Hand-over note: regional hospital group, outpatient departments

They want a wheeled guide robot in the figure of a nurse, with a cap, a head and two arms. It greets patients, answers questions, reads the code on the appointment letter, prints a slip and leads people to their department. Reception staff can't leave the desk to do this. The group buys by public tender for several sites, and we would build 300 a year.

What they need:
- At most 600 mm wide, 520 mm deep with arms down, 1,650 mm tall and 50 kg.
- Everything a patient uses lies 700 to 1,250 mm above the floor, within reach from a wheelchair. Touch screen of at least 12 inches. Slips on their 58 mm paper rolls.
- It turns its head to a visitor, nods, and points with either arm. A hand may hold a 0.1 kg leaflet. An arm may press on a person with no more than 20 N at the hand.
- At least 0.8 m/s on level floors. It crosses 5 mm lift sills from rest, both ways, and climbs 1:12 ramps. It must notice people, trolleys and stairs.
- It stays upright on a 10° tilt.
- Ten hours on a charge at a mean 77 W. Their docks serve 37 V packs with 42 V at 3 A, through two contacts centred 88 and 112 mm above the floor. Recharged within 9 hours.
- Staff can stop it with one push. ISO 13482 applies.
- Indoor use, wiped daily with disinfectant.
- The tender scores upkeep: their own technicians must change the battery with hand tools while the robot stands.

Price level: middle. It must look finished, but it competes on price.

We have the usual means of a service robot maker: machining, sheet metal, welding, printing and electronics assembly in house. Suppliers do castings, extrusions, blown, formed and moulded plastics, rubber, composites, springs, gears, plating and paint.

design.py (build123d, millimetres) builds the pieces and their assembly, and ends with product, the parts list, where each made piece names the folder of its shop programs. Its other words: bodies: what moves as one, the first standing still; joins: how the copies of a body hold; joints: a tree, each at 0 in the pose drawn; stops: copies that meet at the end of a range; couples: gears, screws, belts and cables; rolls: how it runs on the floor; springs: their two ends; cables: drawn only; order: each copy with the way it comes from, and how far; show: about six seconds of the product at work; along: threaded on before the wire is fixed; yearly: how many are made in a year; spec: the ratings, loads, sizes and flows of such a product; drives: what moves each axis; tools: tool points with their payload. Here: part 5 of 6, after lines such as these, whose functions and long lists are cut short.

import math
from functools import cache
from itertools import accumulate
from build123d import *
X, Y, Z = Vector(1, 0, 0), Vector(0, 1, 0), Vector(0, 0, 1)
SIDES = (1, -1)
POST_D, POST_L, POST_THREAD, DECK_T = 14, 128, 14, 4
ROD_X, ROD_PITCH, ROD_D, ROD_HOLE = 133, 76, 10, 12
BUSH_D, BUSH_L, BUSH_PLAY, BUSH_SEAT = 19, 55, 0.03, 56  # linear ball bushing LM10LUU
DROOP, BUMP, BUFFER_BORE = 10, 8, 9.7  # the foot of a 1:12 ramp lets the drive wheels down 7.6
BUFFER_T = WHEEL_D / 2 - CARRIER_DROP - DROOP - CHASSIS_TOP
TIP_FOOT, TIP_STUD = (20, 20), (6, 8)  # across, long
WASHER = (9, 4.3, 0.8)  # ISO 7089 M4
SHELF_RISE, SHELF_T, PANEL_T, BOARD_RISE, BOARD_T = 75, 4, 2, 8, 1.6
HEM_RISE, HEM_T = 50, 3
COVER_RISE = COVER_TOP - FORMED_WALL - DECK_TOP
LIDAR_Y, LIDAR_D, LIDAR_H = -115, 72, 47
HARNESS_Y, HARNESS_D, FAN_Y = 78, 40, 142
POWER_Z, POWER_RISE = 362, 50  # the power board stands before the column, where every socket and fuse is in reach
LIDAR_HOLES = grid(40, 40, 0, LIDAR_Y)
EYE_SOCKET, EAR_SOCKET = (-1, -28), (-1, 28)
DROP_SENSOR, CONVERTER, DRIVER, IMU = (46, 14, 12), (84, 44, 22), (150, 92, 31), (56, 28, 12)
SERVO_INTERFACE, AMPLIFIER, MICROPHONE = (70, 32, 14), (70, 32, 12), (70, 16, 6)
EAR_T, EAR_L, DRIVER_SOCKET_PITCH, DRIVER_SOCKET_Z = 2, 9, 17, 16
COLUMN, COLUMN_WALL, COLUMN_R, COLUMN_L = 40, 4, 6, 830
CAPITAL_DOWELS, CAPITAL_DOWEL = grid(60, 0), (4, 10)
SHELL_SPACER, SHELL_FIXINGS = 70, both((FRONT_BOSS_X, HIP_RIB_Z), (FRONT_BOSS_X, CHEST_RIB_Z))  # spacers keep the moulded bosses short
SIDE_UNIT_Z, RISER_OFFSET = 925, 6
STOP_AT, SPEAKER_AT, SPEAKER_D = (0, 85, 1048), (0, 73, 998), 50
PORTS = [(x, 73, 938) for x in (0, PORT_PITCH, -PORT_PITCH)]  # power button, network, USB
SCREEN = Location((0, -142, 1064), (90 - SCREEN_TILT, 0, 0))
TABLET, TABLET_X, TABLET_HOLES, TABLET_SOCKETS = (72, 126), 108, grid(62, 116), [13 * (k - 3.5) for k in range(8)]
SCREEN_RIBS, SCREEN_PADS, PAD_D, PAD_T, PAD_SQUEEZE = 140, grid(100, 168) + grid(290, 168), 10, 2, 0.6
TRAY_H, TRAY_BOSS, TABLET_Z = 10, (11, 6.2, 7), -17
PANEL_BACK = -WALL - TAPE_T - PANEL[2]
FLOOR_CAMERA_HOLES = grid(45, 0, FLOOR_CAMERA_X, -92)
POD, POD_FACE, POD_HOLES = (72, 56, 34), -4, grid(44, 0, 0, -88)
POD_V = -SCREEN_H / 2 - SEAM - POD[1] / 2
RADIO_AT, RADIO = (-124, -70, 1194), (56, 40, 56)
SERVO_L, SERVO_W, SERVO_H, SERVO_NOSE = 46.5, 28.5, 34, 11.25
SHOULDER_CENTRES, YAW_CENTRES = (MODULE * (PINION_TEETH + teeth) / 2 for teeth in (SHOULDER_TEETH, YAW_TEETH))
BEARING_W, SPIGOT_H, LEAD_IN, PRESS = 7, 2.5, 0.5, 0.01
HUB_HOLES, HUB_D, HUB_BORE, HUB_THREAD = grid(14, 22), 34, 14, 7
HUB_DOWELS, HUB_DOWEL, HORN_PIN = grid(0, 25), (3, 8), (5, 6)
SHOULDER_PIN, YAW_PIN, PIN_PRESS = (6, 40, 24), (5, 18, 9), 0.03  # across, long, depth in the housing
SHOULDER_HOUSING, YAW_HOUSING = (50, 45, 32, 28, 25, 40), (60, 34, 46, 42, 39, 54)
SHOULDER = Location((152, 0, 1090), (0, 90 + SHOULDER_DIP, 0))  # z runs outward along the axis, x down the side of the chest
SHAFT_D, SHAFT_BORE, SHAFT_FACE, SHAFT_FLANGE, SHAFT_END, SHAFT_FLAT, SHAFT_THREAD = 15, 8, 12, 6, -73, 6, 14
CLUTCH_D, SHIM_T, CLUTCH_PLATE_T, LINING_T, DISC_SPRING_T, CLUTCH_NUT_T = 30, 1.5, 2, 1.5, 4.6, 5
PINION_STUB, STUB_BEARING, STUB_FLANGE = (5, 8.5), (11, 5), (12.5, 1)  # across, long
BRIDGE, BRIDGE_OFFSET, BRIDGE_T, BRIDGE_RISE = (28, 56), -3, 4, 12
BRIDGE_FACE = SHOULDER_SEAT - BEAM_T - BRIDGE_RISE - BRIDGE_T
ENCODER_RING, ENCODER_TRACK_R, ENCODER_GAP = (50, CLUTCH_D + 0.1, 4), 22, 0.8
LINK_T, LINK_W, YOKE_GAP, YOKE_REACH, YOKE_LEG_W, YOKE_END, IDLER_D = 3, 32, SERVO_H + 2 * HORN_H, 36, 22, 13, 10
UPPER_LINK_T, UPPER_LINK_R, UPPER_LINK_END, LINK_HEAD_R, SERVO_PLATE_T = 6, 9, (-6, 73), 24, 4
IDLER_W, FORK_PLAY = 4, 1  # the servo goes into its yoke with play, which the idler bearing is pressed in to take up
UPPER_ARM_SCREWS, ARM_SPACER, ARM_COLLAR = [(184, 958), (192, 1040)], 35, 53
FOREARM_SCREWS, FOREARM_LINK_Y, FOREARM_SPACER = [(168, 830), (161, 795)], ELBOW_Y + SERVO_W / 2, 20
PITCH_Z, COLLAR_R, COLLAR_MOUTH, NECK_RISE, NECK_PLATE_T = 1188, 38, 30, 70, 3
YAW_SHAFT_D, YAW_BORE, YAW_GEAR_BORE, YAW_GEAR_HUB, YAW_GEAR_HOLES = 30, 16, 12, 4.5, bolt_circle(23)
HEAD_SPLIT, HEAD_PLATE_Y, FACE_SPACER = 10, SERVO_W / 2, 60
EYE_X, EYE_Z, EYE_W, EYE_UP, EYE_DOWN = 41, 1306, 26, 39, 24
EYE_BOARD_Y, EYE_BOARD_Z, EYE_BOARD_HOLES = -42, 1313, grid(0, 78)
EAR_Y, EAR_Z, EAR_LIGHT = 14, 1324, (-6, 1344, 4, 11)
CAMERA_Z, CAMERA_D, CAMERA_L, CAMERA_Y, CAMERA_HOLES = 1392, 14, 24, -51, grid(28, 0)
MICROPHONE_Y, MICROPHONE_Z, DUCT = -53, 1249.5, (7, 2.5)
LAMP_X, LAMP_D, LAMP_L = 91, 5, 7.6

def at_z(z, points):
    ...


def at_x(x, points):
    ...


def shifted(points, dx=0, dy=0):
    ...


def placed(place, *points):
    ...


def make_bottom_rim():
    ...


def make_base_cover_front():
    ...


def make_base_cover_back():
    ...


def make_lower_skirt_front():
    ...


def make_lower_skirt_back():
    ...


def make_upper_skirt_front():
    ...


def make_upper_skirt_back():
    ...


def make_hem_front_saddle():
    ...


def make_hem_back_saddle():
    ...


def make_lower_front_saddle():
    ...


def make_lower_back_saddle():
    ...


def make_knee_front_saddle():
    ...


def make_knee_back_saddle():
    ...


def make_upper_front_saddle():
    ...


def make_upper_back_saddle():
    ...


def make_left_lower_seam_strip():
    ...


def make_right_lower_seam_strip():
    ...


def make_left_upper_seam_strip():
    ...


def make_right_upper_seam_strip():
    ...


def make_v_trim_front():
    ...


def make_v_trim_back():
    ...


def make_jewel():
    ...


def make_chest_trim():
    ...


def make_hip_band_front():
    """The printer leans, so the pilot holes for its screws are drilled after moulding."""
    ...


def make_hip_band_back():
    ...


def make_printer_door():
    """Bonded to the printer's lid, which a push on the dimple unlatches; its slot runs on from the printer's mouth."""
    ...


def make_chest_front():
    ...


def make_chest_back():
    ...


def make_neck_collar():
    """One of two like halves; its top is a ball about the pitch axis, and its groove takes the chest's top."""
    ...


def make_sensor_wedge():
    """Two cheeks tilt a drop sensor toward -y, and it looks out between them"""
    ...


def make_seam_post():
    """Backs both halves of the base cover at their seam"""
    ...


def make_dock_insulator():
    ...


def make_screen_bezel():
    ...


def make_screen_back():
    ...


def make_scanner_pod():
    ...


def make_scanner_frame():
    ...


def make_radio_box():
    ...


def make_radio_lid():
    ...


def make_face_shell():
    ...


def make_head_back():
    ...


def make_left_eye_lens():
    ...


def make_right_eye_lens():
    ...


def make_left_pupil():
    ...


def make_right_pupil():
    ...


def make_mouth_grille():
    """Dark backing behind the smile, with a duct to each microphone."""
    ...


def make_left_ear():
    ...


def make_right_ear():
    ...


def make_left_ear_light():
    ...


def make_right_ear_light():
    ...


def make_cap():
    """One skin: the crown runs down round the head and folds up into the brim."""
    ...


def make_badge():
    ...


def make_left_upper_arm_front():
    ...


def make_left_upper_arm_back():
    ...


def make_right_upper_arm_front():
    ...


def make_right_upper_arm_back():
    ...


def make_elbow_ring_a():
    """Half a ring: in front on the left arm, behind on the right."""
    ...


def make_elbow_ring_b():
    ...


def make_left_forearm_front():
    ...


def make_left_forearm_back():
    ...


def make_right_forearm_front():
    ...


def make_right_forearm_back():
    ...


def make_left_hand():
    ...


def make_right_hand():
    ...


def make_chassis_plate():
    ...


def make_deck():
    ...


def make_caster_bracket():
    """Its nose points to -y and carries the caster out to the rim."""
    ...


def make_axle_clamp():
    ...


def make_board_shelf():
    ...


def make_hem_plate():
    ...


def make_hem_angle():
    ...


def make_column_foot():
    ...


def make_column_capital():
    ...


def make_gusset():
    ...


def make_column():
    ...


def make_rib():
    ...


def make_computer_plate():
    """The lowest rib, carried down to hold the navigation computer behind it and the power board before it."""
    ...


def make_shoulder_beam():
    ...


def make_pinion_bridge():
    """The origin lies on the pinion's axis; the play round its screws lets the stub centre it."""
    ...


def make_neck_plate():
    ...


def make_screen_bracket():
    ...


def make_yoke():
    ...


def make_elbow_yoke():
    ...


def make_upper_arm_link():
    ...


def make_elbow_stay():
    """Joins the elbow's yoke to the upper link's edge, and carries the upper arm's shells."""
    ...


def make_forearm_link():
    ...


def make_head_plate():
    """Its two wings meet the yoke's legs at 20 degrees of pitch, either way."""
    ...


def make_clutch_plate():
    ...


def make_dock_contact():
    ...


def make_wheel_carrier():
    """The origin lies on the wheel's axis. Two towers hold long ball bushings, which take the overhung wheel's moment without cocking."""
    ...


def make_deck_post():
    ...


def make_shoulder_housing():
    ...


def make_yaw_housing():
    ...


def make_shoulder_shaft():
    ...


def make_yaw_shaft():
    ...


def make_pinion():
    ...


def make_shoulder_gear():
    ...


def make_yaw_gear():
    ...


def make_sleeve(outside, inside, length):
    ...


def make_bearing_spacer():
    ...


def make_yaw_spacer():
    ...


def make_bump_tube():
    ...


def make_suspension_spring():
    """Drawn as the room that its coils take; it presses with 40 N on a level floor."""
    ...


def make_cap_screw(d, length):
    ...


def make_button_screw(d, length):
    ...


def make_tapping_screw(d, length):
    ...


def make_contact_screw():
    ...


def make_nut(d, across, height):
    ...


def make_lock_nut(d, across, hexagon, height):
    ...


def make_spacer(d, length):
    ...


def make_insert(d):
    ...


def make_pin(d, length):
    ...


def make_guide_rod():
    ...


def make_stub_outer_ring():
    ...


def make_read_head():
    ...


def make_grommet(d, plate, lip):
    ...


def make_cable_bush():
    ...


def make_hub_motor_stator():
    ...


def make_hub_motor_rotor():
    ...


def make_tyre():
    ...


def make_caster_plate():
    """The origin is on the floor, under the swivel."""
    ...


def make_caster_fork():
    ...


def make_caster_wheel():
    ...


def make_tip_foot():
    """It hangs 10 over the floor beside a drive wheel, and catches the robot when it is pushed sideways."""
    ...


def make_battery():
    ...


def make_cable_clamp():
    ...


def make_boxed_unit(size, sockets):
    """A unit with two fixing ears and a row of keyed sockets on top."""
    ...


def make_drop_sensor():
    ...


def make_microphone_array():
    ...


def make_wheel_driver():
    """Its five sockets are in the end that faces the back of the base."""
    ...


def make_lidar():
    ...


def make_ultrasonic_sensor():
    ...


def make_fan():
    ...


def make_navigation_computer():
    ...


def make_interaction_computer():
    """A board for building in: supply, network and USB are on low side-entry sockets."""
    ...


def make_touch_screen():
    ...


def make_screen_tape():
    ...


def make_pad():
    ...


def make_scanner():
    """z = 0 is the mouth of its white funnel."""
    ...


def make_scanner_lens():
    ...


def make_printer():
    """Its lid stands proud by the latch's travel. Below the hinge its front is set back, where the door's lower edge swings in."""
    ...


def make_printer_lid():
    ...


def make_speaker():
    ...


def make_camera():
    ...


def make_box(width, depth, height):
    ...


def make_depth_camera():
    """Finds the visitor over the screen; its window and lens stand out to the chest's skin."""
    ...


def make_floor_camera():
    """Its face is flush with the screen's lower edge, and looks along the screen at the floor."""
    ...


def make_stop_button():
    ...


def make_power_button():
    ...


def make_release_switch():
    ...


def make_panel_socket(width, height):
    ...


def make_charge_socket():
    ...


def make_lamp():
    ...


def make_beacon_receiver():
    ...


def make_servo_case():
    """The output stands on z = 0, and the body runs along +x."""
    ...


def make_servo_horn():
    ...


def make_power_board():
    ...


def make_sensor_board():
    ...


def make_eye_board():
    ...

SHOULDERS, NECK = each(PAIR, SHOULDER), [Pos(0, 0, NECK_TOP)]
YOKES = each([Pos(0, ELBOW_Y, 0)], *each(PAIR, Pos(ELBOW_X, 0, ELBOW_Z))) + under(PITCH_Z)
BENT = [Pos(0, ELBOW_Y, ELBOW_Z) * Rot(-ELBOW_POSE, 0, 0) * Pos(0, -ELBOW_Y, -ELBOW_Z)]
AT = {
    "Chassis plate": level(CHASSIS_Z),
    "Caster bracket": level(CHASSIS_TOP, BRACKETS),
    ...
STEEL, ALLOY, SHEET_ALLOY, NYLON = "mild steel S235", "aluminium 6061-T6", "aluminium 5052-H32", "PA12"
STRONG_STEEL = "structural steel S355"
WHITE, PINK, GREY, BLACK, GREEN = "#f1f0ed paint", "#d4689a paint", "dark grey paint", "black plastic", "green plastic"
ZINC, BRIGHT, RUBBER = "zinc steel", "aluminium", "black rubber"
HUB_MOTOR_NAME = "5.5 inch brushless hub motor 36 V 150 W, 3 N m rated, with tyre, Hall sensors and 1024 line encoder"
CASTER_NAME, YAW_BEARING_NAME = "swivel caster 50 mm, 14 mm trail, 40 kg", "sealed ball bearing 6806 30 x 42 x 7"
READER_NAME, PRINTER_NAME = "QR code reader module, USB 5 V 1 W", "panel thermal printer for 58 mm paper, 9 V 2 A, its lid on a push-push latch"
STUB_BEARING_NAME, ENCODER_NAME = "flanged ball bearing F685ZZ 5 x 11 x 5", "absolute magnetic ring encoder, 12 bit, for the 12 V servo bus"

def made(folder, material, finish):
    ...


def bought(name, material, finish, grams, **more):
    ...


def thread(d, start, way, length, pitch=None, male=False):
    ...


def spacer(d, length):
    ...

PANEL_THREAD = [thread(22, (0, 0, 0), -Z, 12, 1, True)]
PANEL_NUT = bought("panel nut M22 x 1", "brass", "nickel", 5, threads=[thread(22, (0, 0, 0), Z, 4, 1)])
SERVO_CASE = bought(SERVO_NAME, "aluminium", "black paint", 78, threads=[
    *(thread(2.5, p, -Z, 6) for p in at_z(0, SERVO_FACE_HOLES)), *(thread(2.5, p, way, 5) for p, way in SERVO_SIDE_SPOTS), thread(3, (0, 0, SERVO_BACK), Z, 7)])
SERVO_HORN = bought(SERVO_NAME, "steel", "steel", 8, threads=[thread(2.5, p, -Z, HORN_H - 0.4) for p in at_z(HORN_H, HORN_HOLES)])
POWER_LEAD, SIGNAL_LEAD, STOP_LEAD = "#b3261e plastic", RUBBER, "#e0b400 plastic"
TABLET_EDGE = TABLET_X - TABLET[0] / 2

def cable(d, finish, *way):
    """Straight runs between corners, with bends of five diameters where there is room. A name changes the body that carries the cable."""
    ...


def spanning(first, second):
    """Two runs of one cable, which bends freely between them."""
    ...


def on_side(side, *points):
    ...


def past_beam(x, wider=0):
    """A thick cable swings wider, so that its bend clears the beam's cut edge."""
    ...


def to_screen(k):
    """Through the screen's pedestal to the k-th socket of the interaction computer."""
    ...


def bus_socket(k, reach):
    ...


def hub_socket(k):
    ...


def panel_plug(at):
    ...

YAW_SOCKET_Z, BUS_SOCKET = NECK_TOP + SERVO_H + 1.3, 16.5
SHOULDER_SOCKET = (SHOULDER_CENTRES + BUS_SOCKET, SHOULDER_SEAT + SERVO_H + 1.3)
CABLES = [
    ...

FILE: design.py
    cable(3, SIGNAL_LEAD, (-COLUMN / 2 - AMPLIFIER[2], 0, SIDE_UNIT_Z + 13), (-48, 0, SIDE_UNIT_Z + 13), (-40, -45, 945), (-6, -58, 975), (-6, -58, 1002), *to_screen(2)),
    cable(3, SIGNAL_LEAD, (-COLUMN / 2 - AMPLIFIER[2], 0, SIDE_UNIT_Z - 13), (-62, 0, SIDE_UNIT_Z - 13), (-62, 42, SIDE_UNIT_Z - 13),
          *at_z(SPEAKER_AT[2], [(-62, 42), (-36, SPEAKER_AT[1] - 15), (-13, SPEAKER_AT[1] - 15)])),
    cable(1.4, SIGNAL_LEAD, (-30, 8, SIDE_UNIT_Z - 26), (-30, 8, SIDE_UNIT_Z - 44), *at_x(-COLUMN / 2 - EAR_T - 0.8, [(0, SIDE_UNIT_Z - 44), (0, SIDE_UNIT_Z - 33)])),  # ground, under its screw
    cable(3, SIGNAL_LEAD, *panel_plug(PORTS[2])[::-1], *past_beam(-20)[1:], *to_screen(3)),

    cable(1, SIGNAL_LEAD, *placed(SCREEN, *at_z(TABLET_Z + 2.2, [(TABLET_X, 30), (TABLET_X, 44)]), (TABLET_X, 44, PANEL_BACK))),  # flat cable of the display
    cable(2, SIGNAL_LEAD, *placed(SCREEN, (TABLET_EDGE, TABLET_SOCKETS[0], -14), (0, TABLET_SOCKETS[0], -14), (0, -88, -12), (0, -88, -28), (0, POD_V + POD[1] / 2 - 3, -28))),
    cable(2, SIGNAL_LEAD, *placed(SCREEN, (TABLET_EDGE, TABLET_SOCKETS[-1], -14), (0, TABLET_SOCKETS[-1], -14), (0, 74, -14), (RADIO_AT[0], 74, -12),
                                 (RADIO_AT[0], 88, -12), (RADIO_AT[0], 88, -27.5), (RADIO_AT[0], 136, -27.5)),
          Vector(RADIO_AT) + Y * 10, Vector(RADIO_AT) - Y * 7.5),
    # Neck and head: both cables twist in the hollow yaw shaft
    cable(2.5, SIGNAL_LEAD, *bus_socket(4, 56), (56, 0, 992), (56, 44, 992), (52, YAW_CENTRES + 7, YAW_SOCKET_Z), (BUS_SOCKET, YAW_CENTRES + 7, YAW_SOCKET_Z)),
    cable(2.5, SIGNAL_LEAD, (BUS_SOCKET, YAW_CENTRES - 7, YAW_SOCKET_Z), (56, YAW_CENTRES - 7, YAW_SOCKET_Z), (56, YAW_CENTRES - 7, 1045), (2, 0, 1045),
          "neck", (2, 0, 1158), (14, -21, 1170), "head", *at_z(PITCH_Z + BUS_SOCKET, [(SERVO_H / 2 + 1.8, -20), (SERVO_H / 2 + 1.3, -7)])),
    cable(3, SIGNAL_LEAD, *to_screen(6)[::-1], (-2, 0, 1040), "neck", (-2, 0, 1158), (-5, -22, 1170), "head", (-6, -19, 1215), *hub_socket(1)[::-1]),
    cable(3, SIGNAL_LEAD, "head", *hub_socket(2), (0, -25, CAMERA_Z), (0, CAMERA_Y + BOARD_T, CAMERA_Z)),
    *(cable(1.4, finish, "head", *shifted([*hub_socket(k), *((side * EYE_X, y, EYE_BOARD_Z + EYE_SOCKET[1]) for y in (-18, EYE_BOARD_Y + BOARD_T + 6))], dx))
      for side, k in ((1, 3), (-1, 0)) for dx, finish in ((-1, POWER_LEAD), (1, SIGNAL_LEAD))),
    *(cable(1.4, finish, "head", *on_side(side, *((EYE_X + dx, y, EYE_BOARD_Z + EAR_SOCKET[1]) for y in (EYE_BOARD_Y + BOARD_T + 6, EAR_LIGHT[0] - dx)),
                                          (LAMP_X - 1, EAR_LIGHT[0] - dx, EAR_LIGHT[1])))
      for side in SIDES for dx, finish in ((-1, POWER_LEAD), (1, SIGNAL_LEAD))),
]
for k, (hand, side) in enumerate(zip(("left", "right"), SIDES)):  # Arms: the bus runs on from the shoulder servo through the hollow shaft to the elbow
    u, w = SHOULDER_SOCKET
    across = [(50, -30, SIDE_UNIT_Z + 10), (-56, -30, SIDE_UNIT_Z + 10)] * k
    CABLES += [cable(2.5, SIGNAL_LEAD, *bus_socket(2 + k, 50 if k else 66), *across, *on_side(side, (66, -26, 985), *placed(SHOULDER, (90, -26, -19), (u, -26, w), (u, -7, w)))),
               cable(2, SIGNAL_LEAD, *placed(SHOULDERS[k], (30, 19, BRIDGE_FACE - 1.5), (30, 46, BRIDGE_FACE - 1.5), (u, 46, w), (u, 7, w))),  # ring encoder
               # The elbow's lead stays behind the stay, loops under the yoke and goes over the idler's boss; the loop takes the slack when the elbow bends
               spanning(cable(2.5, SIGNAL_LEAD, *on_side(side, *placed(SHOULDER, (u, 7, w), (u, 24, w), (36, 42, -30), (8, 42, -88), (0, 0, -88))),
                              f"{hand} upper arm", *on_side(side, *placed(SHOULDER, (0, 0, 34)), (204, 0, 1052), (202, 4, 965),
                                                            *placed(YOKES[0], (10.5, 20, 48), (10.5, 32, 13), (17, 32, -17), (19, 11, -17), (19, 11, -2)))),
                        cable(2.5, SIGNAL_LEAD, f"{hand} forearm",
                              *on_side(side, *placed(BENT[0] * YOKES[0], (19, -4, 11), (19, -16, 8), (SERVO_H / 2 + 1.3, -7, -BUS_SOCKET)))))]

if __name__ == "__main__":
    assembly = Compound(children=[
        *[place * make_chassis_plate() for place in AT["Chassis plate"]],  # Chassis plate
        *[place * make_caster_bracket() for place in AT["Caster bracket"]],  # Caster bracket
        *[place * make_sleeve(*WASHER) for place in AT["Bracket washer"]],  # Bracket washer
        *[place * make_button_screw(4, 8) for place in AT["Bracket screw"]],  # Bracket screw
        *[place * make_caster_plate() for place in AT["Caster plate"]],  # Caster plate
        *[place * make_caster_fork() for place in AT["Caster fork"]],  # Caster fork
        *[place * make_caster_wheel() for place in AT["Caster wheel"]],  # Caster wheel
        *[place * make_button_screw(4, 6) for place in AT["Caster screw"]],  # Caster screw
        *[place * make_sensor_wedge() for place in AT["Sensor wedge"]],  # Sensor wedge
        *[place * make_button_screw(3, 8) for place in AT["Wedge screw"]],  # Wedge screw
        *[place * make_drop_sensor() for place in AT["Drop sensor"]],  # Drop sensor
        *[place * make_tapping_screw(2.9, 9.5) for place in AT["Wedge sensor screw"]],  # Wedge sensor screw
        *[place * make_button_screw(3, 5) for place in AT["Drop sensor screw"]],  # Drop sensor screw
        *[place * make_deck_post() for place in AT["Deck post"]],  # Deck post
        *[place * make_guide_rod() for place in AT["Guide rod"]],  # Guide rod
        *[place * make_button_screw(6, 16) for place in AT["Chassis screw"]],  # Chassis screw
        *[place * make_sleeve(24, BUFFER_BORE, BUFFER_T) for place in AT["Droop stop"]],  # Droop stop
        *[place * make_wheel_carrier() for place in AT["Wheel carrier"]],  # Wheel carrier
        *[place * make_sleeve(BUSH_D - BUSH_PLAY, ROD_D, BUSH_L) for place in AT["Carrier bush"]],  # Carrier bush
        *[place * make_hub_motor_stator() for place in AT["Hub motor stator"]],  # Hub motor stator
        *[place * make_hub_motor_rotor() for place in AT["Hub motor rotor"]],  # Hub motor rotor
        *[place * make_tyre() for place in AT["Tyre"]],  # Tyre
        *[place * make_axle_clamp() for place in AT["Axle clamp"]],  # Axle clamp
        *[place * make_cap_screw(5, 14) for place in AT["Axle clamp screw"]],  # Axle clamp screw
        *[place * make_sleeve(15, BUFFER_BORE, BUFFER_T) for place in AT["Bump stop"]],  # Bump stop
        *[place * make_bump_tube() for place in AT["Bump tube"]],  # Bump tube
        *[place * make_suspension_spring() for place in AT["Suspension spring"]],  # Suspension spring
        *[place * make_spacer(4, SHELF_RISE) for place in AT["Shelf spacer"]],  # Shelf spacer
        *[place * make_board_shelf() for place in AT["Board shelf"]],  # Board shelf
        *[place * make_button_screw(4, 10) for place in AT["Shelf screw"]],  # Shelf screw
        *[place * make_wheel_driver() for place in AT["Wheel driver"]],  # Wheel driver
        *[place * make_button_screw(3, 6) for place in AT["Driver screw"]],  # Driver screw
        *[place * make_spacer(3, POWER_RISE) for place in AT["Power board spacer"]],  # Power board spacer
        *[place * make_power_board() for place in AT["Power board"]],  # Power board
        *[place * make_button_screw(3, 6) for place in AT["Power board screw"]],  # Power board screw
        *[place * make_deck() for place in AT["Deck"]],  # Deck
        *[place * make_button_screw(6, 16) for place in AT["Deck screw"]],  # Deck screw
        *[place * make_grommet(HARNESS_D, DECK_T, 6) for place in AT["Harness grommet"]],  # Harness grommet
        *[place * make_lidar() for place in AT["Lidar"]],  # Lidar
        *[place * make_button_screw(4, 10) for place in AT["Lidar screw"]],  # Lidar screw
        *[place * make_boxed_unit(IMU, 1) for place in AT["Inertial sensor"]],  # Inertial sensor
        *[place * make_button_screw(3, 6) for place in AT["Inertial sensor screw"]],  # Inertial sensor screw
        *[place * make_battery() for place in AT["Battery"]],  # Battery
        *[place * make_button_screw(4, 8) for place in AT["Battery screw"]],  # Battery screw
        *[place * make_bottom_rim() for place in AT["Bottom rim"]],  # Bottom rim
        *[place * make_button_screw(4, 8) for place in AT["Rim screw"]],  # Rim screw
        *[place * make_tip_foot() for place in AT["Anti-tip foot"]],  # Anti-tip foot
        *[place * make_spacer(4, COVER_RISE) for place in AT["Cover spacer"]],  # Cover spacer
        *[place * make_seam_post() for place in AT["Seam post"]],  # Seam post
        *[place * make_button_screw(4, 10) for place in AT["Seam post screw"]],  # Seam post screw
        *[place * make_base_cover_front() for place in AT["Base cover front"]],  # Base cover front
        *[place * make_base_cover_back() for place in AT["Base cover back"]],  # Base cover back
        *[place * make_button_screw(4, 8) for place in AT["Cover screw"]],  # Cover screw
        *[place * make_ultrasonic_sensor() for place in AT["Ultrasonic sensor"]],  # Ultrasonic sensor
        *[place * make_dock_insulator() for place in AT["Dock insulator"]],  # Dock insulator
        *[place * make_dock_contact() for place in AT["Dock contact"]],  # Dock contact
        *[place * make_contact_screw() for place in AT["Contact screw"]],  # Contact screw
        *[place * make_lock_nut(3, 5.5, 2.4, 4) for place in AT["Contact nut"]],  # Contact nut
        *[place * make_charge_socket() for place in AT["Charge socket"]],  # Charge socket
        *[place * make_nut(11, 14, 3) for place in AT["Charge socket nut"]],  # Charge socket nut
        *[place * make_beacon_receiver() for place in AT["Beacon receiver"]],  # Beacon receiver
        *[place * make_nut(11, 14, 3) for place in AT["Beacon receiver nut"]],  # Beacon receiver nut
        *[place * make_release_switch() for place in AT["Wheel release switch"]],  # Wheel release switch
        *[place * make_nut(22, 24.5, 4) for place in AT["Release switch nut"]],  # Release switch nut
        *[place * make_column_foot() for place in AT["Column foot"]],  # Column foot
        *[place * make_column() for place in AT["Column"]],  # Column
        *[place * make_gusset() for place in AT["Gusset"]],  # Gusset
        *[place * make_column_capital() for place in AT["Column capital"]],  # Column capital
        *[place * make_pin(*CAPITAL_DOWEL) for place in AT["Capital dowel"]],  # Capital dowel
        *[place * make_cap_screw(8, 22) for place in AT["Column bolt"]],  # Column bolt
        *[place * make_lock_nut(8, 13, 6.8, 9.2) for place in AT["Column nut"]],  # Column nut
        *[place * make_spacer(4, HEM_RISE) for place in AT["Hem spacer"]],  # Hem spacer
        *[place * make_hem_plate() for place in AT["Hem plate"]],  # Hem plate
        *[place * make_hem_angle() for place in AT["Hem angle"]],  # Hem angle
        *[place * make_button_screw(3, 8) for place in AT["Hem angle screw"]],  # Hem angle screw
        *[place * make_button_screw(4, 8) for place in AT["Hem screw"]],  # Hem screw
        *[place * make_boxed_unit(CONVERTER, 2) for place in AT["Servo converter"]],  # Servo converter
        *[place * make_boxed_unit(CONVERTER, 2) for place in AT["Computer converter"]],  # Computer converter
        *[place * make_boxed_unit(CONVERTER, 2) for place in AT["Printer converter"]],  # Printer converter
        *[place * make_boxed_unit(CONVERTER, 2) for place in AT["Sensor converter"]],  # Sensor converter
        *[place * make_button_screw(3, 6) for place in AT["Converter screw"]],  # Converter screw
        *[place * make_spacer(3, BOARD_RISE) for place in AT["Sensor board spacer"]],  # Sensor board spacer
        *[place * make_sensor_board() for place in AT["Sensor board"]],  # Sensor board
        *[place * make_button_screw(3, 6) for place in AT["Sensor board screw"]],  # Sensor board screw
        *[place * make_fan() for place in AT["Fan"]],  # Fan
        *[place * make_cap_screw(3, 18) for place in AT["Fan screw"]],  # Fan screw
        *[place * make_computer_plate() for place in AT["Computer plate"]],  # Computer plate
        *[place * make_rib() for place in AT["Rib"]],  # Rib
        *[place * make_button_screw(4, 10) for place in AT["Rib screw"]],  # Rib screw
        *[place * make_cable_clamp() for place in AT["Cable clamp"]],  # Cable clamp
        *[place * make_spacer(3, BOARD_RISE) for place in AT["Computer spacer"]],  # Computer spacer
        *[place * make_navigation_computer() for place in AT["Navigation computer"]],  # Navigation computer
        *[place * make_button_screw(3, 6) for place in AT["Computer screw"]],  # Computer screw
        *[place * make_boxed_unit(SERVO_INTERFACE, 5) for place in AT["Servo interface"]],  # Servo interface
        *[place * make_boxed_unit(AMPLIFIER, 2) for place in AT["Amplifier"]],  # Amplifier
        *[place * make_button_screw(3, 6) for place in AT["Side unit screw"]],  # Side unit screw
        *[place * make_screen_bracket() for place in AT["Screen bracket"]],  # Screen bracket
        *[place * make_button_screw(4, 10) for place in AT["Screen bracket screw"]],  # Screen bracket screw
        *[place * make_shoulder_beam() for place in AT["Shoulder beam"]],  # Shoulder beam
        *[place * make_cap_screw(5, 10) for place in AT["Beam screw"]],  # Beam screw
        *[place * make_shoulder_housing() for place in AT["Shoulder housing"]],  # Shoulder housing
        *[place * make_button_screw(3, 10) for place in AT["Shoulder housing screw"]],  # Shoulder housing screw
        *[place * make_pin(*SHOULDER_PIN[:2]) for place in AT["Shoulder stop pin"]],  # Shoulder stop pin
        *[place * make_sleeve(SHOULDER_HOUSING[3], 19.6, BEARING_W) for place in AT["Shoulder bearing outer ring"]],  # Shoulder bearing outer ring
        *[place * make_sleeve(19.2, SHAFT_D, BEARING_W) for place in AT["Shoulder bearing inner ring"]],  # Shoulder bearing inner ring
        *[place * make_bearing_spacer() for place in AT["Bearing spacer"]],  # Bearing spacer
        *[place * make_shoulder_shaft() for place in AT["Shoulder shaft"]],  # Shoulder shaft
        *[place * make_sleeve(SHAFT_BORE + 0.5, 6, SHAFT_FACE + UPPER_LINK_T - SHAFT_END + 4) for place in AT["Shaft liner"]],  # Shaft liner
        *[place * make_sleeve(19, SHAFT_D + 0.1, SHIM_T) for place in AT["Clutch shim"]],  # Clutch shim
        *[place * make_clutch_plate() for place in AT["Clutch plate"]],  # Clutch plate
        *[place * make_sleeve(CLUTCH_D, SHAFT_D + 0.2, LINING_T) for place in AT["Friction washer"]],  # Friction washer
        *[place * make_shoulder_gear() for place in AT["Shoulder gear"]],  # Shoulder gear
        *[place * make_sleeve(28, SHAFT_THREAD + 0.2, DISC_SPRING_T) for place in AT["Disc spring"]],  # Disc spring
        *[place * make_nut(SHAFT_THREAD, 22, CLUTCH_NUT_T) for place in AT["Clutch nut"]],  # Clutch nut
        *[place * make_servo_case() for place in AT["Shoulder servo"]],  # Shoulder servo
        *[place * make_servo_horn() for place in AT["Shoulder servo horn"]],  # Shoulder servo horn
        *[place * make_servo_case() for place in AT["Yaw servo"]],  # Yaw servo
        *[place * make_servo_horn() for place in AT["Yaw servo horn"]],  # Yaw servo horn
        *[place * make_cap_screw(2.5, 8) for place in AT["Servo screw"]],  # Servo screw
        *[place * make_pinion() for place in AT["Pinion"]],  # Pinion
        *[place * make_button_screw(2.5, 12) for place in AT["Pinion screw"]],  # Pinion screw
        *[place * make_spacer(3, BRIDGE_RISE) for place in AT["Bridge spacer"]],  # Bridge spacer
        *[place * make_pinion_bridge() for place in AT["Pinion bridge"]],  # Pinion bridge
        *[place * make_stub_outer_ring() for place in AT["Pinion bearing outer ring"]],  # Pinion bearing outer ring
        *[place * make_sleeve(7.2, PINION_STUB[0], STUB_BEARING[1]) for place in AT["Pinion bearing inner ring"]],  # Pinion bearing inner ring
        *[place * make_button_screw(3, 10) for place in AT["Bridge screw"]],  # Bridge screw
        *[place * make_sleeve(*ENCODER_RING) for place in AT["Encoder ring"]],  # Encoder ring
        *[place * make_read_head() for place in AT["Encoder head"]],  # Encoder head
        *[place * make_cap_screw(2.5, 6) for place in AT["Encoder screw"]],  # Encoder screw
        *[place * make_upper_arm_link() for place in AT["Upper arm link"]],  # Upper arm link
        *[place * make_cap_screw(3, 12) for place in AT["Arm hub screw"]],  # Arm hub screw
        *[place * make_pin(*HUB_DOWEL) for place in AT["Stay dowel"]],  # Stay dowel
        *[place * make_elbow_stay() for place in AT["Elbow stay"]],  # Elbow stay
        *[place * make_cap_screw(3, 12) for place in AT["Stay screw"]],  # Stay screw
        *[place * make_elbow_yoke() for place in AT["Elbow yoke"]],  # Elbow yoke
        *[place * make_yoke() for place in AT["Yoke"]],  # Yoke
        *[place * make_pin(*HUB_DOWEL) for place in AT["Yoke dowel"]],  # Yoke dowel
        *[place * make_cap_screw(3, 8) for place in AT["Yoke screw"]],  # Yoke screw
        *[place * make_servo_case() for place in AT["Elbow servo"]],  # Elbow servo
        *[place * make_servo_horn() for place in AT["Elbow servo horn"]],  # Elbow servo horn
        *[place * make_servo_case() for place in AT["Pitch servo"]],  # Pitch servo
        *[place * make_servo_horn() for place in AT["Pitch servo horn"]],  # Pitch servo horn
        *[place * make_pin(*HORN_PIN) for place in AT["Horn pin"]],  # Horn pin
        *[place * make_cap_screw(2.5, 6) for place in AT["Horn screw"]],  # Horn screw
        *[place * make_sleeve(IDLER_D, 5.6, IDLER_W) for place in AT["Idler outer ring"]],  # Idler outer ring
        *[place * make_sleeve(5.2, 3, IDLER_W) for place in AT["Idler inner ring"]],  # Idler inner ring
        *[place * make_button_screw(3, 10) for place in AT["Idler screw"]],  # Idler screw
        *[place * make_forearm_link() for place in AT["Forearm link"]],  # Forearm link
        *[place * make_button_screw(2.5, 8) for place in AT["Forearm link screw"]],  # Forearm link screw
        *[place * make_spacer(4, NECK_RISE) for place in AT["Neck spacer"]],  # Neck spacer
        *[place * make_neck_plate() for place in AT["Neck plate"]],  # Neck plate
        *[place * make_button_screw(4, 8) for place in AT["Neck plate screw"]],  # Neck plate screw
        *[place * make_yaw_housing() for place in AT["Yaw housing"]],  # Yaw housing
        *[place * make_cap_screw(3, 8) for place in AT["Yaw housing screw"]],  # Yaw housing screw
        *[place * make_sleeve(YAW_HOUSING[3], 34.6, BEARING_W) for place in AT["Yaw bearing outer ring"]],  # Yaw bearing outer ring
        *[place * make_sleeve(34.2, YAW_SHAFT_D, BEARING_W) for place in AT["Yaw bearing inner ring"]],  # Yaw bearing inner ring
        *[place * make_yaw_spacer() for place in AT["Yaw spacer"]],  # Yaw spacer
        *[place * make_yaw_shaft() for place in AT["Yaw shaft"]],  # Yaw shaft
        *[place * make_pin(*YAW_PIN[:2]) for place in AT["Yaw stop pin"]],  # Yaw stop pin
        *[place * make_yaw_gear() for place in AT["Yaw gear"]],  # Yaw gear
        *[place * make_cap_screw(3, 16) for place in AT["Yaw gear screw"]],  # Yaw gear screw
        *[place * make_cable_bush() for place in AT["Cable bush"]],  # Cable bush
        *[place * make_grommet(HUB_BORE, LINK_T, 2) for place in AT["Neck grommet"]],  # Neck grommet
        *[place * make_head_plate() for place in AT["Head plate"]],  # Head plate
        *[place * make_button_screw(2.5, 8) for place in AT["Head plate screw"]],  # Head plate screw
        *[place * make_microphone_array() for place in AT["Microphone array"]],  # Microphone array
        *[place * make_sleeve(*DUCT, PAD_T) for place in AT["Microphone gasket"]],  # Microphone gasket
        *[place * make_tapping_screw(2.9, 9.5) for place in AT["Microphone screw"]],  # Microphone screw
        *[place * make_lower_skirt_front() for place in AT["Lower skirt front"]],  # Lower skirt front
        *[place * make_lower_skirt_back() for place in AT["Lower skirt back"]],  # Lower skirt back
        *[place * make_upper_skirt_front() for place in AT["Upper skirt front"]],  # Upper skirt front
        *[place * make_upper_skirt_back() for place in AT["Upper skirt back"]],  # Upper skirt back
        *[place * make_hem_front_saddle() for place in AT["Hem front saddle"]],  # Hem front saddle
        *[place * make_hem_back_saddle() for place in AT["Hem back saddle"]],  # Hem back saddle
        *[place * make_lower_front_saddle() for place in AT["Lower front saddle"]],  # Lower front saddle
        *[place * make_lower_back_saddle() for place in AT["Lower back saddle"]],  # Lower back saddle
        *[place * make_knee_front_saddle() for place in AT["Knee front saddle"]],  # Knee front saddle
        *[place * make_knee_back_saddle() for place in AT["Knee back saddle"]],  # Knee back saddle
        *[place * make_upper_front_saddle() for place in AT["Upper front saddle"]],  # Upper front saddle
        *[place * make_upper_back_saddle() for place in AT["Upper back saddle"]],  # Upper back saddle
        *[place * make_left_lower_seam_strip() for place in AT["Left lower seam strip"]],  # Left lower seam strip
        *[place * make_right_lower_seam_strip() for place in AT["Right lower seam strip"]],  # Right lower seam strip
        *[place * make_left_upper_seam_strip() for place in AT["Left upper seam strip"]],  # Left upper seam strip
        *[place * make_right_upper_seam_strip() for place in AT["Right upper seam strip"]],  # Right upper seam strip
        *[place * make_v_trim_front() for place in AT["V trim front"]],  # V trim front
        *[place * make_v_trim_back() for place in AT["V trim back"]],  # V trim back
        *[place * make_hip_band_front() for place in AT["Hip band front"]],  # Hip band front
        *[place * make_hip_band_back() for place in AT["Hip band back"]],  # Hip band back
        *[place * make_printer_door() for place in AT["Printer door"]],  # Printer door
        *[place * make_chest_trim() for place in AT["Chest trim"]],  # Chest trim
        *[place * make_jewel() for place in AT["Jewel"]],  # Jewel
        *[place * make_chest_front() for place in AT["Chest front"]],  # Chest front
        *[place * make_chest_back() for place in AT["Chest back"]],  # Chest back
        *[place * make_insert(3) for place in AT["Shell insert"]],  # Shell insert
        *[place * make_spacer(3, SHELL_SPACER) for place in AT["Shell spacer"]],  # Shell spacer
        *[place * make_button_screw(3, 10) for place in AT["Shell spacer screw"]],  # Shell spacer screw
        *[place * make_tapping_screw(2.9, 13) for place in AT["Front shell screw"]],  # Front shell screw
        *[place * make_button_screw(4, 8) for place in AT["Back shell screw"]],  # Back shell screw
        *[place * make_tapping_screw(2.9, 13) for place in AT["Front hem screw"]],  # Front hem screw
        *[place * make_button_screw(4, 8) for place in AT["Back hem screw"]],  # Back hem screw
        *[place * make_insert(4) for place in AT["Chest insert"]],  # Chest insert
        *[place * make_button_screw(4, 10) for place in AT["Chest screw"]],  # Chest screw
        *[place * make_printer() for place in AT["Printer"]],  # Printer
        *[place * make_printer_lid() for place in AT["Printer lid"]],  # Printer lid
        *[place * make_tapping_screw(2.9, 9.5) for place in AT["Printer screw"]],  # Printer screw
        *[place * make_depth_camera() for place in AT["Depth camera"]],  # Depth camera
        *[place * make_tapping_screw(2.9, 9.5) for place in AT["Depth camera screw"]],  # Depth camera screw
        *[place * make_speaker() for place in AT["Speaker"]],  # Speaker
        *[place * make_tapping_screw(2.9, 9.5) for place in AT["Speaker screw"]],  # Speaker screw
        *[place * make_stop_button() for place in AT["Emergency stop button"]],  # Emergency stop button
        *[place * make_power_button() for place in AT["Power button"]],  # Power button
        *[place * make_panel_socket(11.9, 8.4) for place in AT["Network socket"]],  # Network socket
        *[place * make_panel_socket(6.9, 1.9) for place in AT["USB socket"]],  # USB socket
        *[place * make_nut(22, 24.5, 4) for place in AT["Panel nut"]],  # Panel nut
        *[place * make_neck_collar() for place in AT["Neck collar"]],  # Neck collar
        *[place * make_screen_back() for place in AT["Screen back"]],  # Screen back
        *[place * make_screen_bezel() for place in AT["Screen bezel"]],  # Screen bezel
        *[place * make_button_screw(4, 10) for place in AT["Screen screw"]],  # Screen screw
        *[place * make_tapping_screw(2.9, 9.5) for place in AT["Bezel screw"]],  # Bezel screw
        *[place * make_screen_tape() for place in AT["Screen tape"]],  # Screen tape
        *[place * make_touch_screen() for place in AT["Touch screen"]],  # Touch screen
        *[place * make_pad() for place in AT["Screen pad"]],  # Screen pad
        *[place * make_interaction_computer() for place in AT["Interaction computer"]],  # Interaction computer
        *[place * make_tapping_screw(2.2, 6.5) for place in AT["Interaction computer screw"]],  # Interaction computer screw
        *[place * make_floor_camera() for place in AT["Floor camera"]],  # Floor camera
        *[place * make_button_screw(3, 8) for place in AT["Floor camera screw"]],  # Floor camera screw
        *[place * make_scanner_pod() for place in AT["Scanner pod"]],  # Scanner pod
        *[place * make_scanner() for place in AT["Code reader"]],  # Code reader
        *[place * make_scanner_lens() for place in AT["Code reader lens"]],  # Code reader lens
        *[place * make_scanner_frame() for place in AT["Scanner frame"]],  # Scanner frame
        *[place * make_radio_box() for place in AT["Radio box"]],  # Radio box
        *[place * make_box(30, 10, 28) for place in AT["Radio module"]],  # Radio module
        *[place * make_radio_lid() for place in AT["Radio lid"]],  # Radio lid
        *[place * make_tapping_screw(2.9, 9.5) for place in AT["Radio lid screw"]],  # Radio lid screw
        *[place * make_tapping_screw(2.9, 9.5) for place in AT["Pod screw"]],  # Pod screw
        *[place * make_left_upper_arm_front() for place in AT["Left upper arm front"]],  # Left upper arm front
        *[place * make_left_upper_arm_back() for place in AT["Left upper arm back"]],  # Left upper arm back
        *[place * make_left_forearm_front() for place in AT["Left forearm front"]],  # Left forearm front
        *[place * make_left_forearm_back() for place in AT["Left forearm back"]],  # Left forearm back
        *[place * make_left_hand() for place in AT["Left hand"]],  # Left hand
        *[place * make_right_upper_arm_front() for place in AT["Right upper arm front"]],  # Right upper arm front
        *[place * make_right_upper_arm_back() for place in AT["Right upper arm back"]],  # Right upper arm back
        *[place * make_right_forearm_front() for place in AT["Right forearm front"]],  # Right forearm front
        *[place * make_right_forearm_back() for place in AT["Right forearm back"]],  # Right forearm back
        *[place * make_right_hand() for place in AT["Right hand"]],  # Right hand
        *[place * make_elbow_ring_a() for place in AT["Elbow ring A"]],  # Elbow ring A
        *[place * make_elbow_ring_b() for place in AT["Elbow ring B"]],  # Elbow ring B
        *[place * make_insert(3) for place in AT["Upper arm insert"]],  # Upper arm insert
        *[place * make_spacer(3, ARM_SPACER) for place in AT["Upper arm spacer"]],  # Upper arm spacer
        *[place * make_button_screw(3, 12) for place in AT["Upper arm screw"]],  # Upper arm screw
        *[place * make_insert(3) for place in AT["Forearm insert"]],  # Forearm insert
        *[place * make_spacer(3, FOREARM_SPACER) for place in AT["Forearm spacer"]],  # Forearm spacer
        *[place * make_insert(3) for place in AT["Wrist insert"]],  # Wrist insert
        *[place * make_button_screw(3, 12) for place in AT["Forearm screw"]],  # Forearm screw
        *[place * make_face_shell() for place in AT["Face shell"]],  # Face shell
        *[place * make_insert(3) for place in AT["Face insert"]],  # Face insert
        *[place * make_spacer(3, FACE_SPACER) for place in AT["Face spacer"]],  # Face spacer
        *[place * make_head_back() for place in AT["Head back"]],  # Head back
        *[place * make_cap() for place in AT["Cap"]],  # Cap
        *[place * make_left_ear() for place in AT["Left ear"]],  # Left ear
        *[place * make_right_ear() for place in AT["Right ear"]],  # Right ear
        *[place * make_left_eye_lens() for place in AT["Left eye lens"]],  # Left eye lens
        *[place * make_left_pupil() for place in AT["Left pupil"]],  # Left pupil
        *[place * make_left_ear_light() for place in AT["Left ear light"]],  # Left ear light
        *[place * make_right_eye_lens() for place in AT["Right eye lens"]],  # Right eye lens
        *[place * make_right_pupil() for place in AT["Right pupil"]],  # Right pupil
        *[place * make_right_ear_light() for place in AT["Right ear light"]],  # Right ear light
        *[place * make_lamp() for place in AT["Ear lamp"]],  # Ear lamp
        *[place * make_mouth_grille() for place in AT["Mouth grille"]],  # Mouth grille
        *[place * make_badge() for place in AT["Badge"]],  # Badge
        *[place * make_eye_board() for place in AT["Eye board"]],  # Eye board
        *[place * make_button_screw(3, 6) for place in AT["Eye board screw"]],  # Eye board screw
        *[place * make_camera() for place in AT["Camera"]],  # Camera
        *[place * make_tapping_screw(2.9, 9.5) for place in AT["Camera screw"]],  # Camera screw
        *[place * make_button_screw(3, 10) for place in AT["Face screw"]],  # Face screw
        *[place * make_button_screw(3, 8) for place in AT["Head back screw"]],  # Head back screw
        *[place * make_tapping_screw(2.9, 9.5) for place in AT["Cap screw"]],  # Cap screw
    ])

product = {
    "name": "Hospital nurse guide robot",
    "yearly": 300,
    "pieces": {
        "Chassis plate": made("chassis_plate", STEEL, ZINC),
        "Caster bracket": made("caster_bracket", STEEL, ZINC),
        "Bracket washer": {"bought": "ISO7089 M4"},
        "Bracket screw": {"bought": "ISO7380 M4x8"},
        "Caster plate": bought(CASTER_NAME, "steel", ZINC, 45),

        "Caster fork": bought(CASTER_NAME, "steel", ZINC, 75),
        "Caster wheel": bought(CASTER_NAME, "PA6", "dark grey plastic", 40),
        "Caster screw": {"bought": "ISO7380 M4x6"},
        "Sensor wedge": made("sensor_wedge", NYLON, BLACK),
        "Wedge screw": {"bought": "ISO7380 M3x8"},
        "Drop sensor": bought("infrared drop sensor 5 V 30 mA", "ABS", BLACK, 6),
        "Wedge sensor screw": {"bought": "TAPPING 2.9x9.5"},
        "Drop sensor screw": {"bought": "ISO7380 M3x5"},
        "Deck post": made("deck_post", ALLOY, BRIGHT),
        "Guide rod": bought("hardened and ground linear shaft 10 x 128, tapped M6 at both ends", "steel", "chrome", 72,
                            threads=[thread(6, (0, 0, 0), Z, POST_THREAD), thread(6, (0, 0, POST_L), -Z, POST_THREAD)]),
        "Chassis screw": {"bought": "ISO7380 M6x16"},
        "Droop stop": bought("rubber buffer ring 10 x 24 x 3", "rubber", RUBBER, 1),
        "Wheel carrier": made("wheel_carrier", ALLOY, BRIGHT),
        "Carrier bush": bought("sealed linear ball bushing LM10LUU 10 x 19 x 55", "steel", "steel", 60),
        "Hub motor stator": bought(HUB_MOTOR_NAME, "steel", "steel", 1300),
        "Hub motor rotor": bought(HUB_MOTOR_NAME, "aluminium", "dark grey paint", 850),
        "Tyre": bought(HUB_MOTOR_NAME, "rubber", RUBBER, 300),
        "Axle clamp": made("axle_clamp", STEEL, ZINC),
        "Axle clamp screw": {"bought": "ISO4762 M5x14"},
        "Bump stop": bought("rubber buffer ring 10 x 15 x 3", "rubber", RUBBER, 1),
        "Bump tube": made("bump_tube", ALLOY, BRIGHT),
        "Suspension spring": made("suspension_spring", "spring steel", "steel"),
        "Shelf spacer": spacer(4, SHELF_RISE),
        "Board shelf": made("board_shelf", SHEET_ALLOY, BRIGHT),
        "Shelf screw": {"bought": "ISO7380 M4x10"},
        "Wheel driver": bought("two-channel brushless servo driver 24-48 V, 15 A a channel, RS485", "aluminium", "black paint", 430),
        "Driver screw": {"bought": "ISO7380 M3x6"},
        "Power board spacer": spacer(3, POWER_RISE),
        "Power board": made("power_board", "FR4", GREEN),
        "Power board screw": {"bought": "ISO7380 M3x6"},
        "Deck": made("deck", STEEL, ZINC),
        "Deck screw": {"bought": "ISO7380 M6x16"},
        "Harness grommet": bought("rubber grommet for a 40 hole", "rubber", RUBBER, 5),
        "Lidar": bought("lidar scanner 905 nm, 270 degrees, 20 m, 12 V 4 W", "PC", BLACK, 220,
                        threads=[thread(4, p, Z, 8) for p in at_z(0, shifted(LIDAR_HOLES, dy=-LIDAR_Y))]),
        "Lidar screw": {"bought": "ISO7380 M4x10"},
        "Inertial sensor": bought("nine-axis inertial sensor 5 V", "aluminium", "black paint", 30),
        "Inertial sensor screw": {"bought": "ISO7380 M3x6"},
        "Battery": bought("lithium-ion battery 37 V 24 Ah in a sealed, flanged case, with protection against current and heat", "aluminium", "black paint", 5000),
        "Battery screw": {"bought": "ISO7380 M4x8"},
        "Bottom rim": made("bottom_rim", "ABS", PINK),
        "Rim screw": {"bought": "ISO7380 M4x8"},
        "Anti-tip foot": bought("cylindrical rubber buffer 20 x 20 with a steel stud M6 x 8", "rubber", RUBBER, 14, threads=[thread(TIP_STUD[0], (0, 0, 0), -Z, TIP_STUD[1], male=True)]),
        "Cover spacer": spacer(4, COVER_RISE),
        "Seam post": made("seam_post", NYLON, "white plastic"),
        "Seam post screw": {"bought": "ISO7380 M4x10"},
        "Base cover front": made("base_cover_front", "ABS", WHITE),
        "Base cover back": made("base_cover_back", "ABS", WHITE),
        "Cover screw": {"bought": "ISO7380 M4x8"},
        "Ultrasonic sensor": bought("two-probe ultrasonic sensor 40 kHz 5 V", "ABS", "#a9abad plastic", 15),
        "Dock insulator": made("dock_insulator", NYLON, BLACK),
        "Dock contact": made("dock_contact", "brass C260", "nickel"),
        "Contact screw": {"bought": "ISO10642 M3x20"},
        "Contact nut": {"bought": "ISO10511 M3"},
        "Charge socket": bought("panel socket 5.5 x 2.5 for the charger, 42 V 5 A", "brass", "nickel", 8, threads=[thread(11, (0, 0, 0), -Z, 19, 1, True)]),
        "Charge socket nut": bought("panel nut M11 x 1", "brass", "nickel", 2, threads=[thread(11, (0, 0, 0), Z, 3, 1)]),
        "Beacon receiver": bought("infrared receiver 38 kHz 5 V in a panel housing", "PC", BLACK, 3, threads=[thread(11, (0, 0, 0), -Z, 19, 1, True)]),
        "Beacon receiver nut": bought("panel nut M11 x 1", "brass", "nickel", 2, threads=[thread(11, (0, 0, 0), Z, 3, 1)]),
        "Wheel release switch": bought("key-operated cam switch 22 mm, five poles, on-off, 48 V 10 A", "PA6", BLACK, 70, threads=PANEL_THREAD),
        "Release switch nut": PANEL_NUT,
        "Column foot": made("column_foot", STEEL, GREY),
        "Column": made("column", STEEL, GREY),
        "Gusset": made("gusset", STEEL, GREY),
        "Column capital": made("column_capital", STEEL, GREY),
        "Capital dowel": {"bought": "ISO2338 4x10"},
        "Column bolt": {"bought": "ISO4762 M8x22"},
        "Column nut": {"bought": "ISO7040 M8"},
        "Hem spacer": spacer(4, HEM_RISE),
        "Hem plate": made("hem_plate", STEEL, ZINC),
        "Hem angle": made("hem_angle", STEEL, ZINC),
        "Hem angle screw": {"bought": "ISO7380 M3x8"},
        "Hem screw": {"bought": "ISO7380 M4x8"},
        "Servo converter": bought("potted DC-DC converter 30-48 V to 12 V 15 A", "aluminium", BRIGHT, 160),
        "Computer converter": bought("potted DC-DC converter 30-48 V to 12 V 10 A", "aluminium", BRIGHT, 160),
        "Printer converter": bought("potted DC-DC converter 30-48 V to 9 V 4 A", "aluminium", BRIGHT, 160),
        "Sensor converter": bought("potted DC-DC converter 30-48 V to 5 V 5 A", "aluminium", BRIGHT, 160),
        "Converter screw": {"bought": "ISO7380 M3x6"},
        "Sensor board spacer": spacer(3, BOARD_RISE),
        "Sensor board": made("sensor_board", "FR4", GREEN),
        "Sensor board screw": {"bought": "ISO7380 M3x6"},
        "Fan": bought("fan 60 x 15, 5 V 1 W", "PBT", BLACK, 35),
        "Fan screw": {"bought": "ISO4762 M3x18"},
        "Computer plate": made("computer_plate", STEEL, ZINC),
        "Rib": made("rib", STEEL, ZINC),
        "Rib screw": {"bought": "ISO7380 M4x10"},
        "Cable clamp": bought("self-adhesive hinged cable clamp, 66 wide", "PA6", "white plastic", 5),
        "Computer spacer": spacer(3, BOARD_RISE),
        "Navigation computer": bought("Mini-ITX computer 12 V 20 W with heat sink and 32 GB solid-state drive", "FR4", GREEN, 550),
        "Computer screw": {"bought": "ISO7380 M3x6"},
        "Servo interface": bought("bus servo interface and power hub 12 V 15 A, USB, each of its three outputs fused at 4 A", "ABS", BLACK, 35),
        "Amplifier": bought("USB audio amplifier 5 V 3 W", "ABS", BLACK, 25),
        "Side unit screw": {"bought": "ISO7380 M3x6"},
        "Screen bracket": made("screen_bracket", STEEL, ZINC),
        "Screen bracket screw": {"bought": "ISO7380 M4x10"},
        "Shoulder beam": made("shoulder_beam", STRONG_STEEL, ZINC),
        "Beam screw": {"bought": "ISO4762 M5x10"},
        "Shoulder housing": made("shoulder_housing", ALLOY, BRIGHT),
        "Shoulder housing screw": {"bought": "ISO7380 M3x10"},
        "Shoulder stop pin": bought("hardened dowel pin ISO 8734 6 x 40", "steel", "steel", 9),
        "Shoulder bearing outer ring": {"bought": "BEARING 6902"},
        "Shoulder bearing inner ring": {"bought": "BEARING 6902"},
        "Bearing spacer": made("bearing_spacer", ALLOY, BRIGHT),
        "Shoulder shaft": made("shoulder_shaft", "steel C45", "blackened steel"),
        "Shaft liner": bought("silicone tube 8.5 x 6, 95 long", "silicone", "white plastic", 4),
        "Clutch shim": bought("shim ring 15 x 19 x 1.5", "steel", "steel", 1),
        "Clutch plate": made("clutch_plate", STRONG_STEEL, ZINC),
        "Friction washer": bought("friction lining 30 x 15.2 x 1.5", "phenolic laminate", "brown plastic", 2),
        "Shoulder gear": made("shoulder_gear", "steel C45", "blackened steel"),
        "Disc spring": bought("disc springs DIN 2093 C28, three in series, 5.4 free, 460 N at 4.6", "spring steel", "blackened steel", 9),
        "Clutch nut": bought("self-locking shaft nut M14 x 1", "steel", ZINC, 10, threads=[thread(SHAFT_THREAD, (0, 0, 0), Z, CLUTCH_NUT_T, 1)]),
        "Shoulder servo": SERVO_CASE,
        "Shoulder servo horn": SERVO_HORN,
        "Yaw servo": SERVO_CASE,
        "Yaw servo horn": SERVO_HORN,
        "Servo screw": {"bought": "ISO4762 M2.5x8"},
        "Pinion": made("pinion", "steel C45", "blackened steel"),
        "Pinion screw": {"bought": "ISO7380 M2.5x12"},
        "Bridge spacer": spacer(3, BRIDGE_RISE),
        "Pinion bridge": made("pinion_bridge", ALLOY, BRIGHT),
        "Pinion bearing outer ring": bought(STUB_BEARING_NAME, "steel", "steel", 1.6),
        "Pinion bearing inner ring": bought(STUB_BEARING_NAME, "steel", "steel", 0.6),
        "Bridge screw": {"bought": "ISO7380 M3x10"},
        "Encoder ring": bought(f"magnet ring of an {ENCODER_NAME}", "steel", "steel", 32),
        "Encoder head": bought(f"read head of an {ENCODER_NAME}", "FR4", GREEN, 3),
        "Encoder screw": {"bought": "ISO4762 M2.5x6"},
        "Upper arm link": made("upper_arm_link", SHEET_ALLOY, BRIGHT),
        "Arm hub screw": {"bought": "ISO4762 M3x12"},
        "Stay dowel": {"bought": "ISO2338 3x8"},
        "Elbow stay": made("elbow_stay", STRONG_STEEL, ZINC),
        "Stay screw": {"bought": "ISO4762 M3x12"},
        "Elbow yoke": made("elbow_yoke", SHEET_ALLOY, BRIGHT),
        "Yoke": made("yoke", SHEET_ALLOY, BRIGHT),
        "Yoke dowel": {"bought": "ISO2338 3x8"},
        "Yoke screw": {"bought": "ISO4762 M3x8"},
        "Elbow servo": SERVO_CASE,
        "Elbow servo horn": SERVO_HORN,
        "Pitch servo": SERVO_CASE,
        "Pitch servo horn": SERVO_HORN,
        "Horn pin": {"bought": "ISO2338 5x6"},
        "Horn screw": {"bought": "ISO4762 M2.5x6"},
        "Idler outer ring": {"bought": "BEARING 623"},
        "Idler inner ring": {"bought": "BEARING 623"},
        "Idler screw": {"bought": "ISO7380 M3x10"},
        "Forearm link": made("forearm_link", ALLOY, BRIGHT),
        "Forearm link screw": {"bought": "ISO7380 M2.5x8"},
        "Neck spacer": spacer(4, NECK_RISE),
        "Neck plate": made("neck_plate", SHEET_ALLOY, BRIGHT),
        "Neck plate screw": {"bought": "ISO7380 M4x8"},
        "Yaw housing": made("yaw_housing", ALLOY, BRIGHT),
        "Yaw housing screw": {"bought": "ISO4762 M3x8"},
        "Yaw bearing outer ring": bought(YAW_BEARING_NAME, "steel", "steel", 15),
        "Yaw bearing inner ring": bought(YAW_BEARING_NAME, "steel", "steel", 9),
        "Yaw spacer": made("yaw_spacer", ALLOY, BRIGHT),
        "Yaw shaft": made("yaw_shaft", ALLOY, BRIGHT),
        "Yaw stop pin": bought("hardened dowel pin ISO 8734 5 x 18", "steel", "steel", 3),
        "Yaw gear": made("yaw_gear", ALLOY, BRIGHT),
        "Yaw gear screw": {"bought": "ISO4762 M3x16"},
        "Cable bush": bought("nylon snap bush for a 12 hole", "PA6", BLACK, 1),
        "Neck grommet": bought("rubber grommet for a 14 hole", "rubber", RUBBER, 1),
        "Head plate": made("head_plate", ALLOY, BRIGHT),
        "Head plate screw": {"bought": "ISO7380 M2.5x8"},
        "Microphone array": bought("two-microphone array with USB hub 5 V, its ports switched", "FR4", BLACK, 12),
        "Microphone gasket": bought("self-adhesive foam ring 7 x 2.5 x 2", "foam", RUBBER, 0.1),
        "Microphone screw": {"bought": "TAPPING 2.9x9.5"},
        "Lower skirt front": made("lower_skirt_front", "ABS", WHITE),
        "Lower skirt back": made("lower_skirt_back", "ABS", WHITE),
        "Upper skirt front": made("upper_skirt_front", "ABS", WHITE),
        "Upper skirt back": made("upper_skirt_back", "ABS", WHITE),
        "Hem front saddle": made("hem_front_saddle", NYLON, "white plastic"),
        "Hem back saddle": made("hem_back_saddle", NYLON, "white plastic"),
        "Lower front saddle": made("lower_front_saddle", NYLON, "white plastic"),
        "Lower back saddle": made("lower_back_saddle", NYLON, "white plastic"),
        "Knee front saddle": made("knee_front_saddle", NYLON, "white plastic"),
        "Knee back saddle": made("knee_back_saddle", NYLON, "white plastic"),
        "Upper front saddle": made("upper_front_saddle", NYLON, "white plastic"),
        "Upper back saddle": made("upper_back_saddle", NYLON, "white plastic"),
        "Left lower seam strip": made("left_lower_seam_strip", NYLON, "white plastic"),
        "Right lower seam strip": made("right_lower_seam_strip", NYLON, "white plastic"),
        "Left upper seam strip": made("left_upper_seam_strip", NYLON, "white plastic"),
        "Right upper seam strip": made("right_upper_seam_strip", NYLON, "white plastic"),
        "V trim front": made("v_trim_front", "ABS", PINK),
        "V trim back": made("v_trim_back", "ABS", PINK),
        "Hip band front": made("hip_band_front", "ABS", PINK),
        "Hip band back": made("hip_band_back", "ABS", PINK),
        "Printer door": made("printer_door", NYLON, PINK),
        "Chest trim": made("chest_trim", "ABS", PINK),
        "Jewel": made("jewel", NYLON, WHITE),
        "Chest front": made("chest_front", "ABS", WHITE),
        "Chest back": made("chest_back", "ABS", WHITE),
        "Shell insert": {"bought": "INSERT M3x6"},
        "Shell spacer": spacer(3, SHELL_SPACER),
        "Shell spacer screw": {"bought": "ISO7380 M3x10"},
        "Front shell screw": {"bought": "TAPPING 2.9x13"},
        "Back shell screw": {"bought": "ISO7380 M4x8"},
        "Front hem screw": {"bought": "TAPPING 2.9x13"},
        "Back hem screw": {"bought": "ISO7380 M4x8"},
        "Chest insert": {"bought": "INSERT M4x8"},
        "Chest screw": {"bought": "ISO7380 M4x10"},
        "Printer": bought(PRINTER_NAME, "ABS", BLACK, 148),
        "Printer lid": bought(PRINTER_NAME, "ABS", BLACK, 12),
        "Printer screw": {"bought": "TAPPING 2.9x9.5"},
        "Depth camera": bought("slim depth camera module, USB 5 V 2 W", "aluminium", BLACK, 25),
        "Depth camera screw": {"bought": "TAPPING 2.9x9.5"},
        "Speaker": bought("speaker 50 mm, 4 ohm 3 W", "steel", BLACK, 50),
        "Speaker screw": {"bought": "TAPPING 2.9x9.5"},
        "Emergency stop button": bought("emergency stop switch 22 mm, latching, two normally closed contacts, 5 A", "PA6", "#d0201c plastic", 40, threads=PANEL_THREAD),
        "Power button": bought("latching power switch 22 mm, 48 V 5 A", "stainless steel", "steel", 35, threads=PANEL_THREAD),
        "Network socket": bought("RJ45 panel coupler 22 mm", "PA6", BLACK, 15, threads=PANEL_THREAD),
        "USB socket": bought("micro USB panel coupler 22 mm", "PA6", BLACK, 15, threads=PANEL_THREAD),
        "Panel nut": PANEL_NUT,
        "Neck collar": made("neck_collar", NYLON, WHITE),
        "Screen back": made("screen_back", "ABS", WHITE),
        "Screen bezel": made("screen_bezel", "ABS", WHITE),
        "Screen screw": {"bought": "ISO7380 M4x10"},
        "Bezel screw": {"bought": "TAPPING 2.9x9.5"},
        "Screen tape": bought("double-sided foam tape 4 x 0.5", "foam", RUBBER, 1),
        "Touch screen": bought("13.3 inch touch display 1920 x 1080, 12 V 8 W", "glass", "#a8c6fa paint", 520),
        "Screen pad": bought("self-adhesive foam pad 10 x 2", "foam", RUBBER, 0.1),
        "Interaction computer": bought("Android computer board 12 V 6 W, 4 GB and 32 GB, dual-band wireless, with 1.25 mm side-entry sockets", "FR4", GREEN, 70),
        "Interaction computer screw": {"bought": "TAPPING 2.2x6.5"},
        "Floor camera": bought("slim depth camera 87 x 58 degrees, USB 5 V 2 W", "aluminium", "#f1f0ed paint", 35, threads=[thread(3, p, -Z, 6) for p in at_z(0, FLOOR_CAMERA_HOLES)]),
        "Floor camera screw": {"bought": "ISO7380 M3x8"},
        "Scanner pod": made("scanner_pod", NYLON, WHITE),
        "Code reader": bought(READER_NAME, "ABS", "white plastic", 55),
        "Code reader lens": bought(READER_NAME, "PC", BLACK, 2),
        "Scanner frame": made("scanner_frame", "acrylic", BLACK),
        "Radio box": made("radio_box", NYLON, WHITE),
        "Radio module": bought("4G radio module with antenna, USB 5 V 2 W", "ABS", BLACK, 18),
        "Radio lid": made("radio_lid", "ABS", WHITE),
        "Radio lid screw": {"bought": "TAPPING 2.9x9.5"},
        "Pod screw": {"bought": "TAPPING 2.9x9.5"},
        "Left upper arm front": made("left_upper_arm_front", "ABS", WHITE),
        "Left upper arm back": made("left_upper_arm_back", "ABS", WHITE),
        "Left forearm front": made("left_forearm_front", "ABS", WHITE),
        "Left forearm back": made("left_forearm_back", "ABS", WHITE),
        "Left hand": made("left_hand", NYLON, WHITE),
        "Right upper arm front": made("right_upper_arm_front", "ABS", WHITE),
        "Right upper arm back": made("right_upper_arm_back", "ABS", WHITE),
        "Right forearm front": made("right_forearm_front", "ABS", WHITE),
        "Right forearm back": made("right_forearm_back", "ABS", WHITE),
        "Right hand": made("right_hand", NYLON, WHITE),
        "Elbow ring A": made("elbow_ring_a", NYLON, PINK),
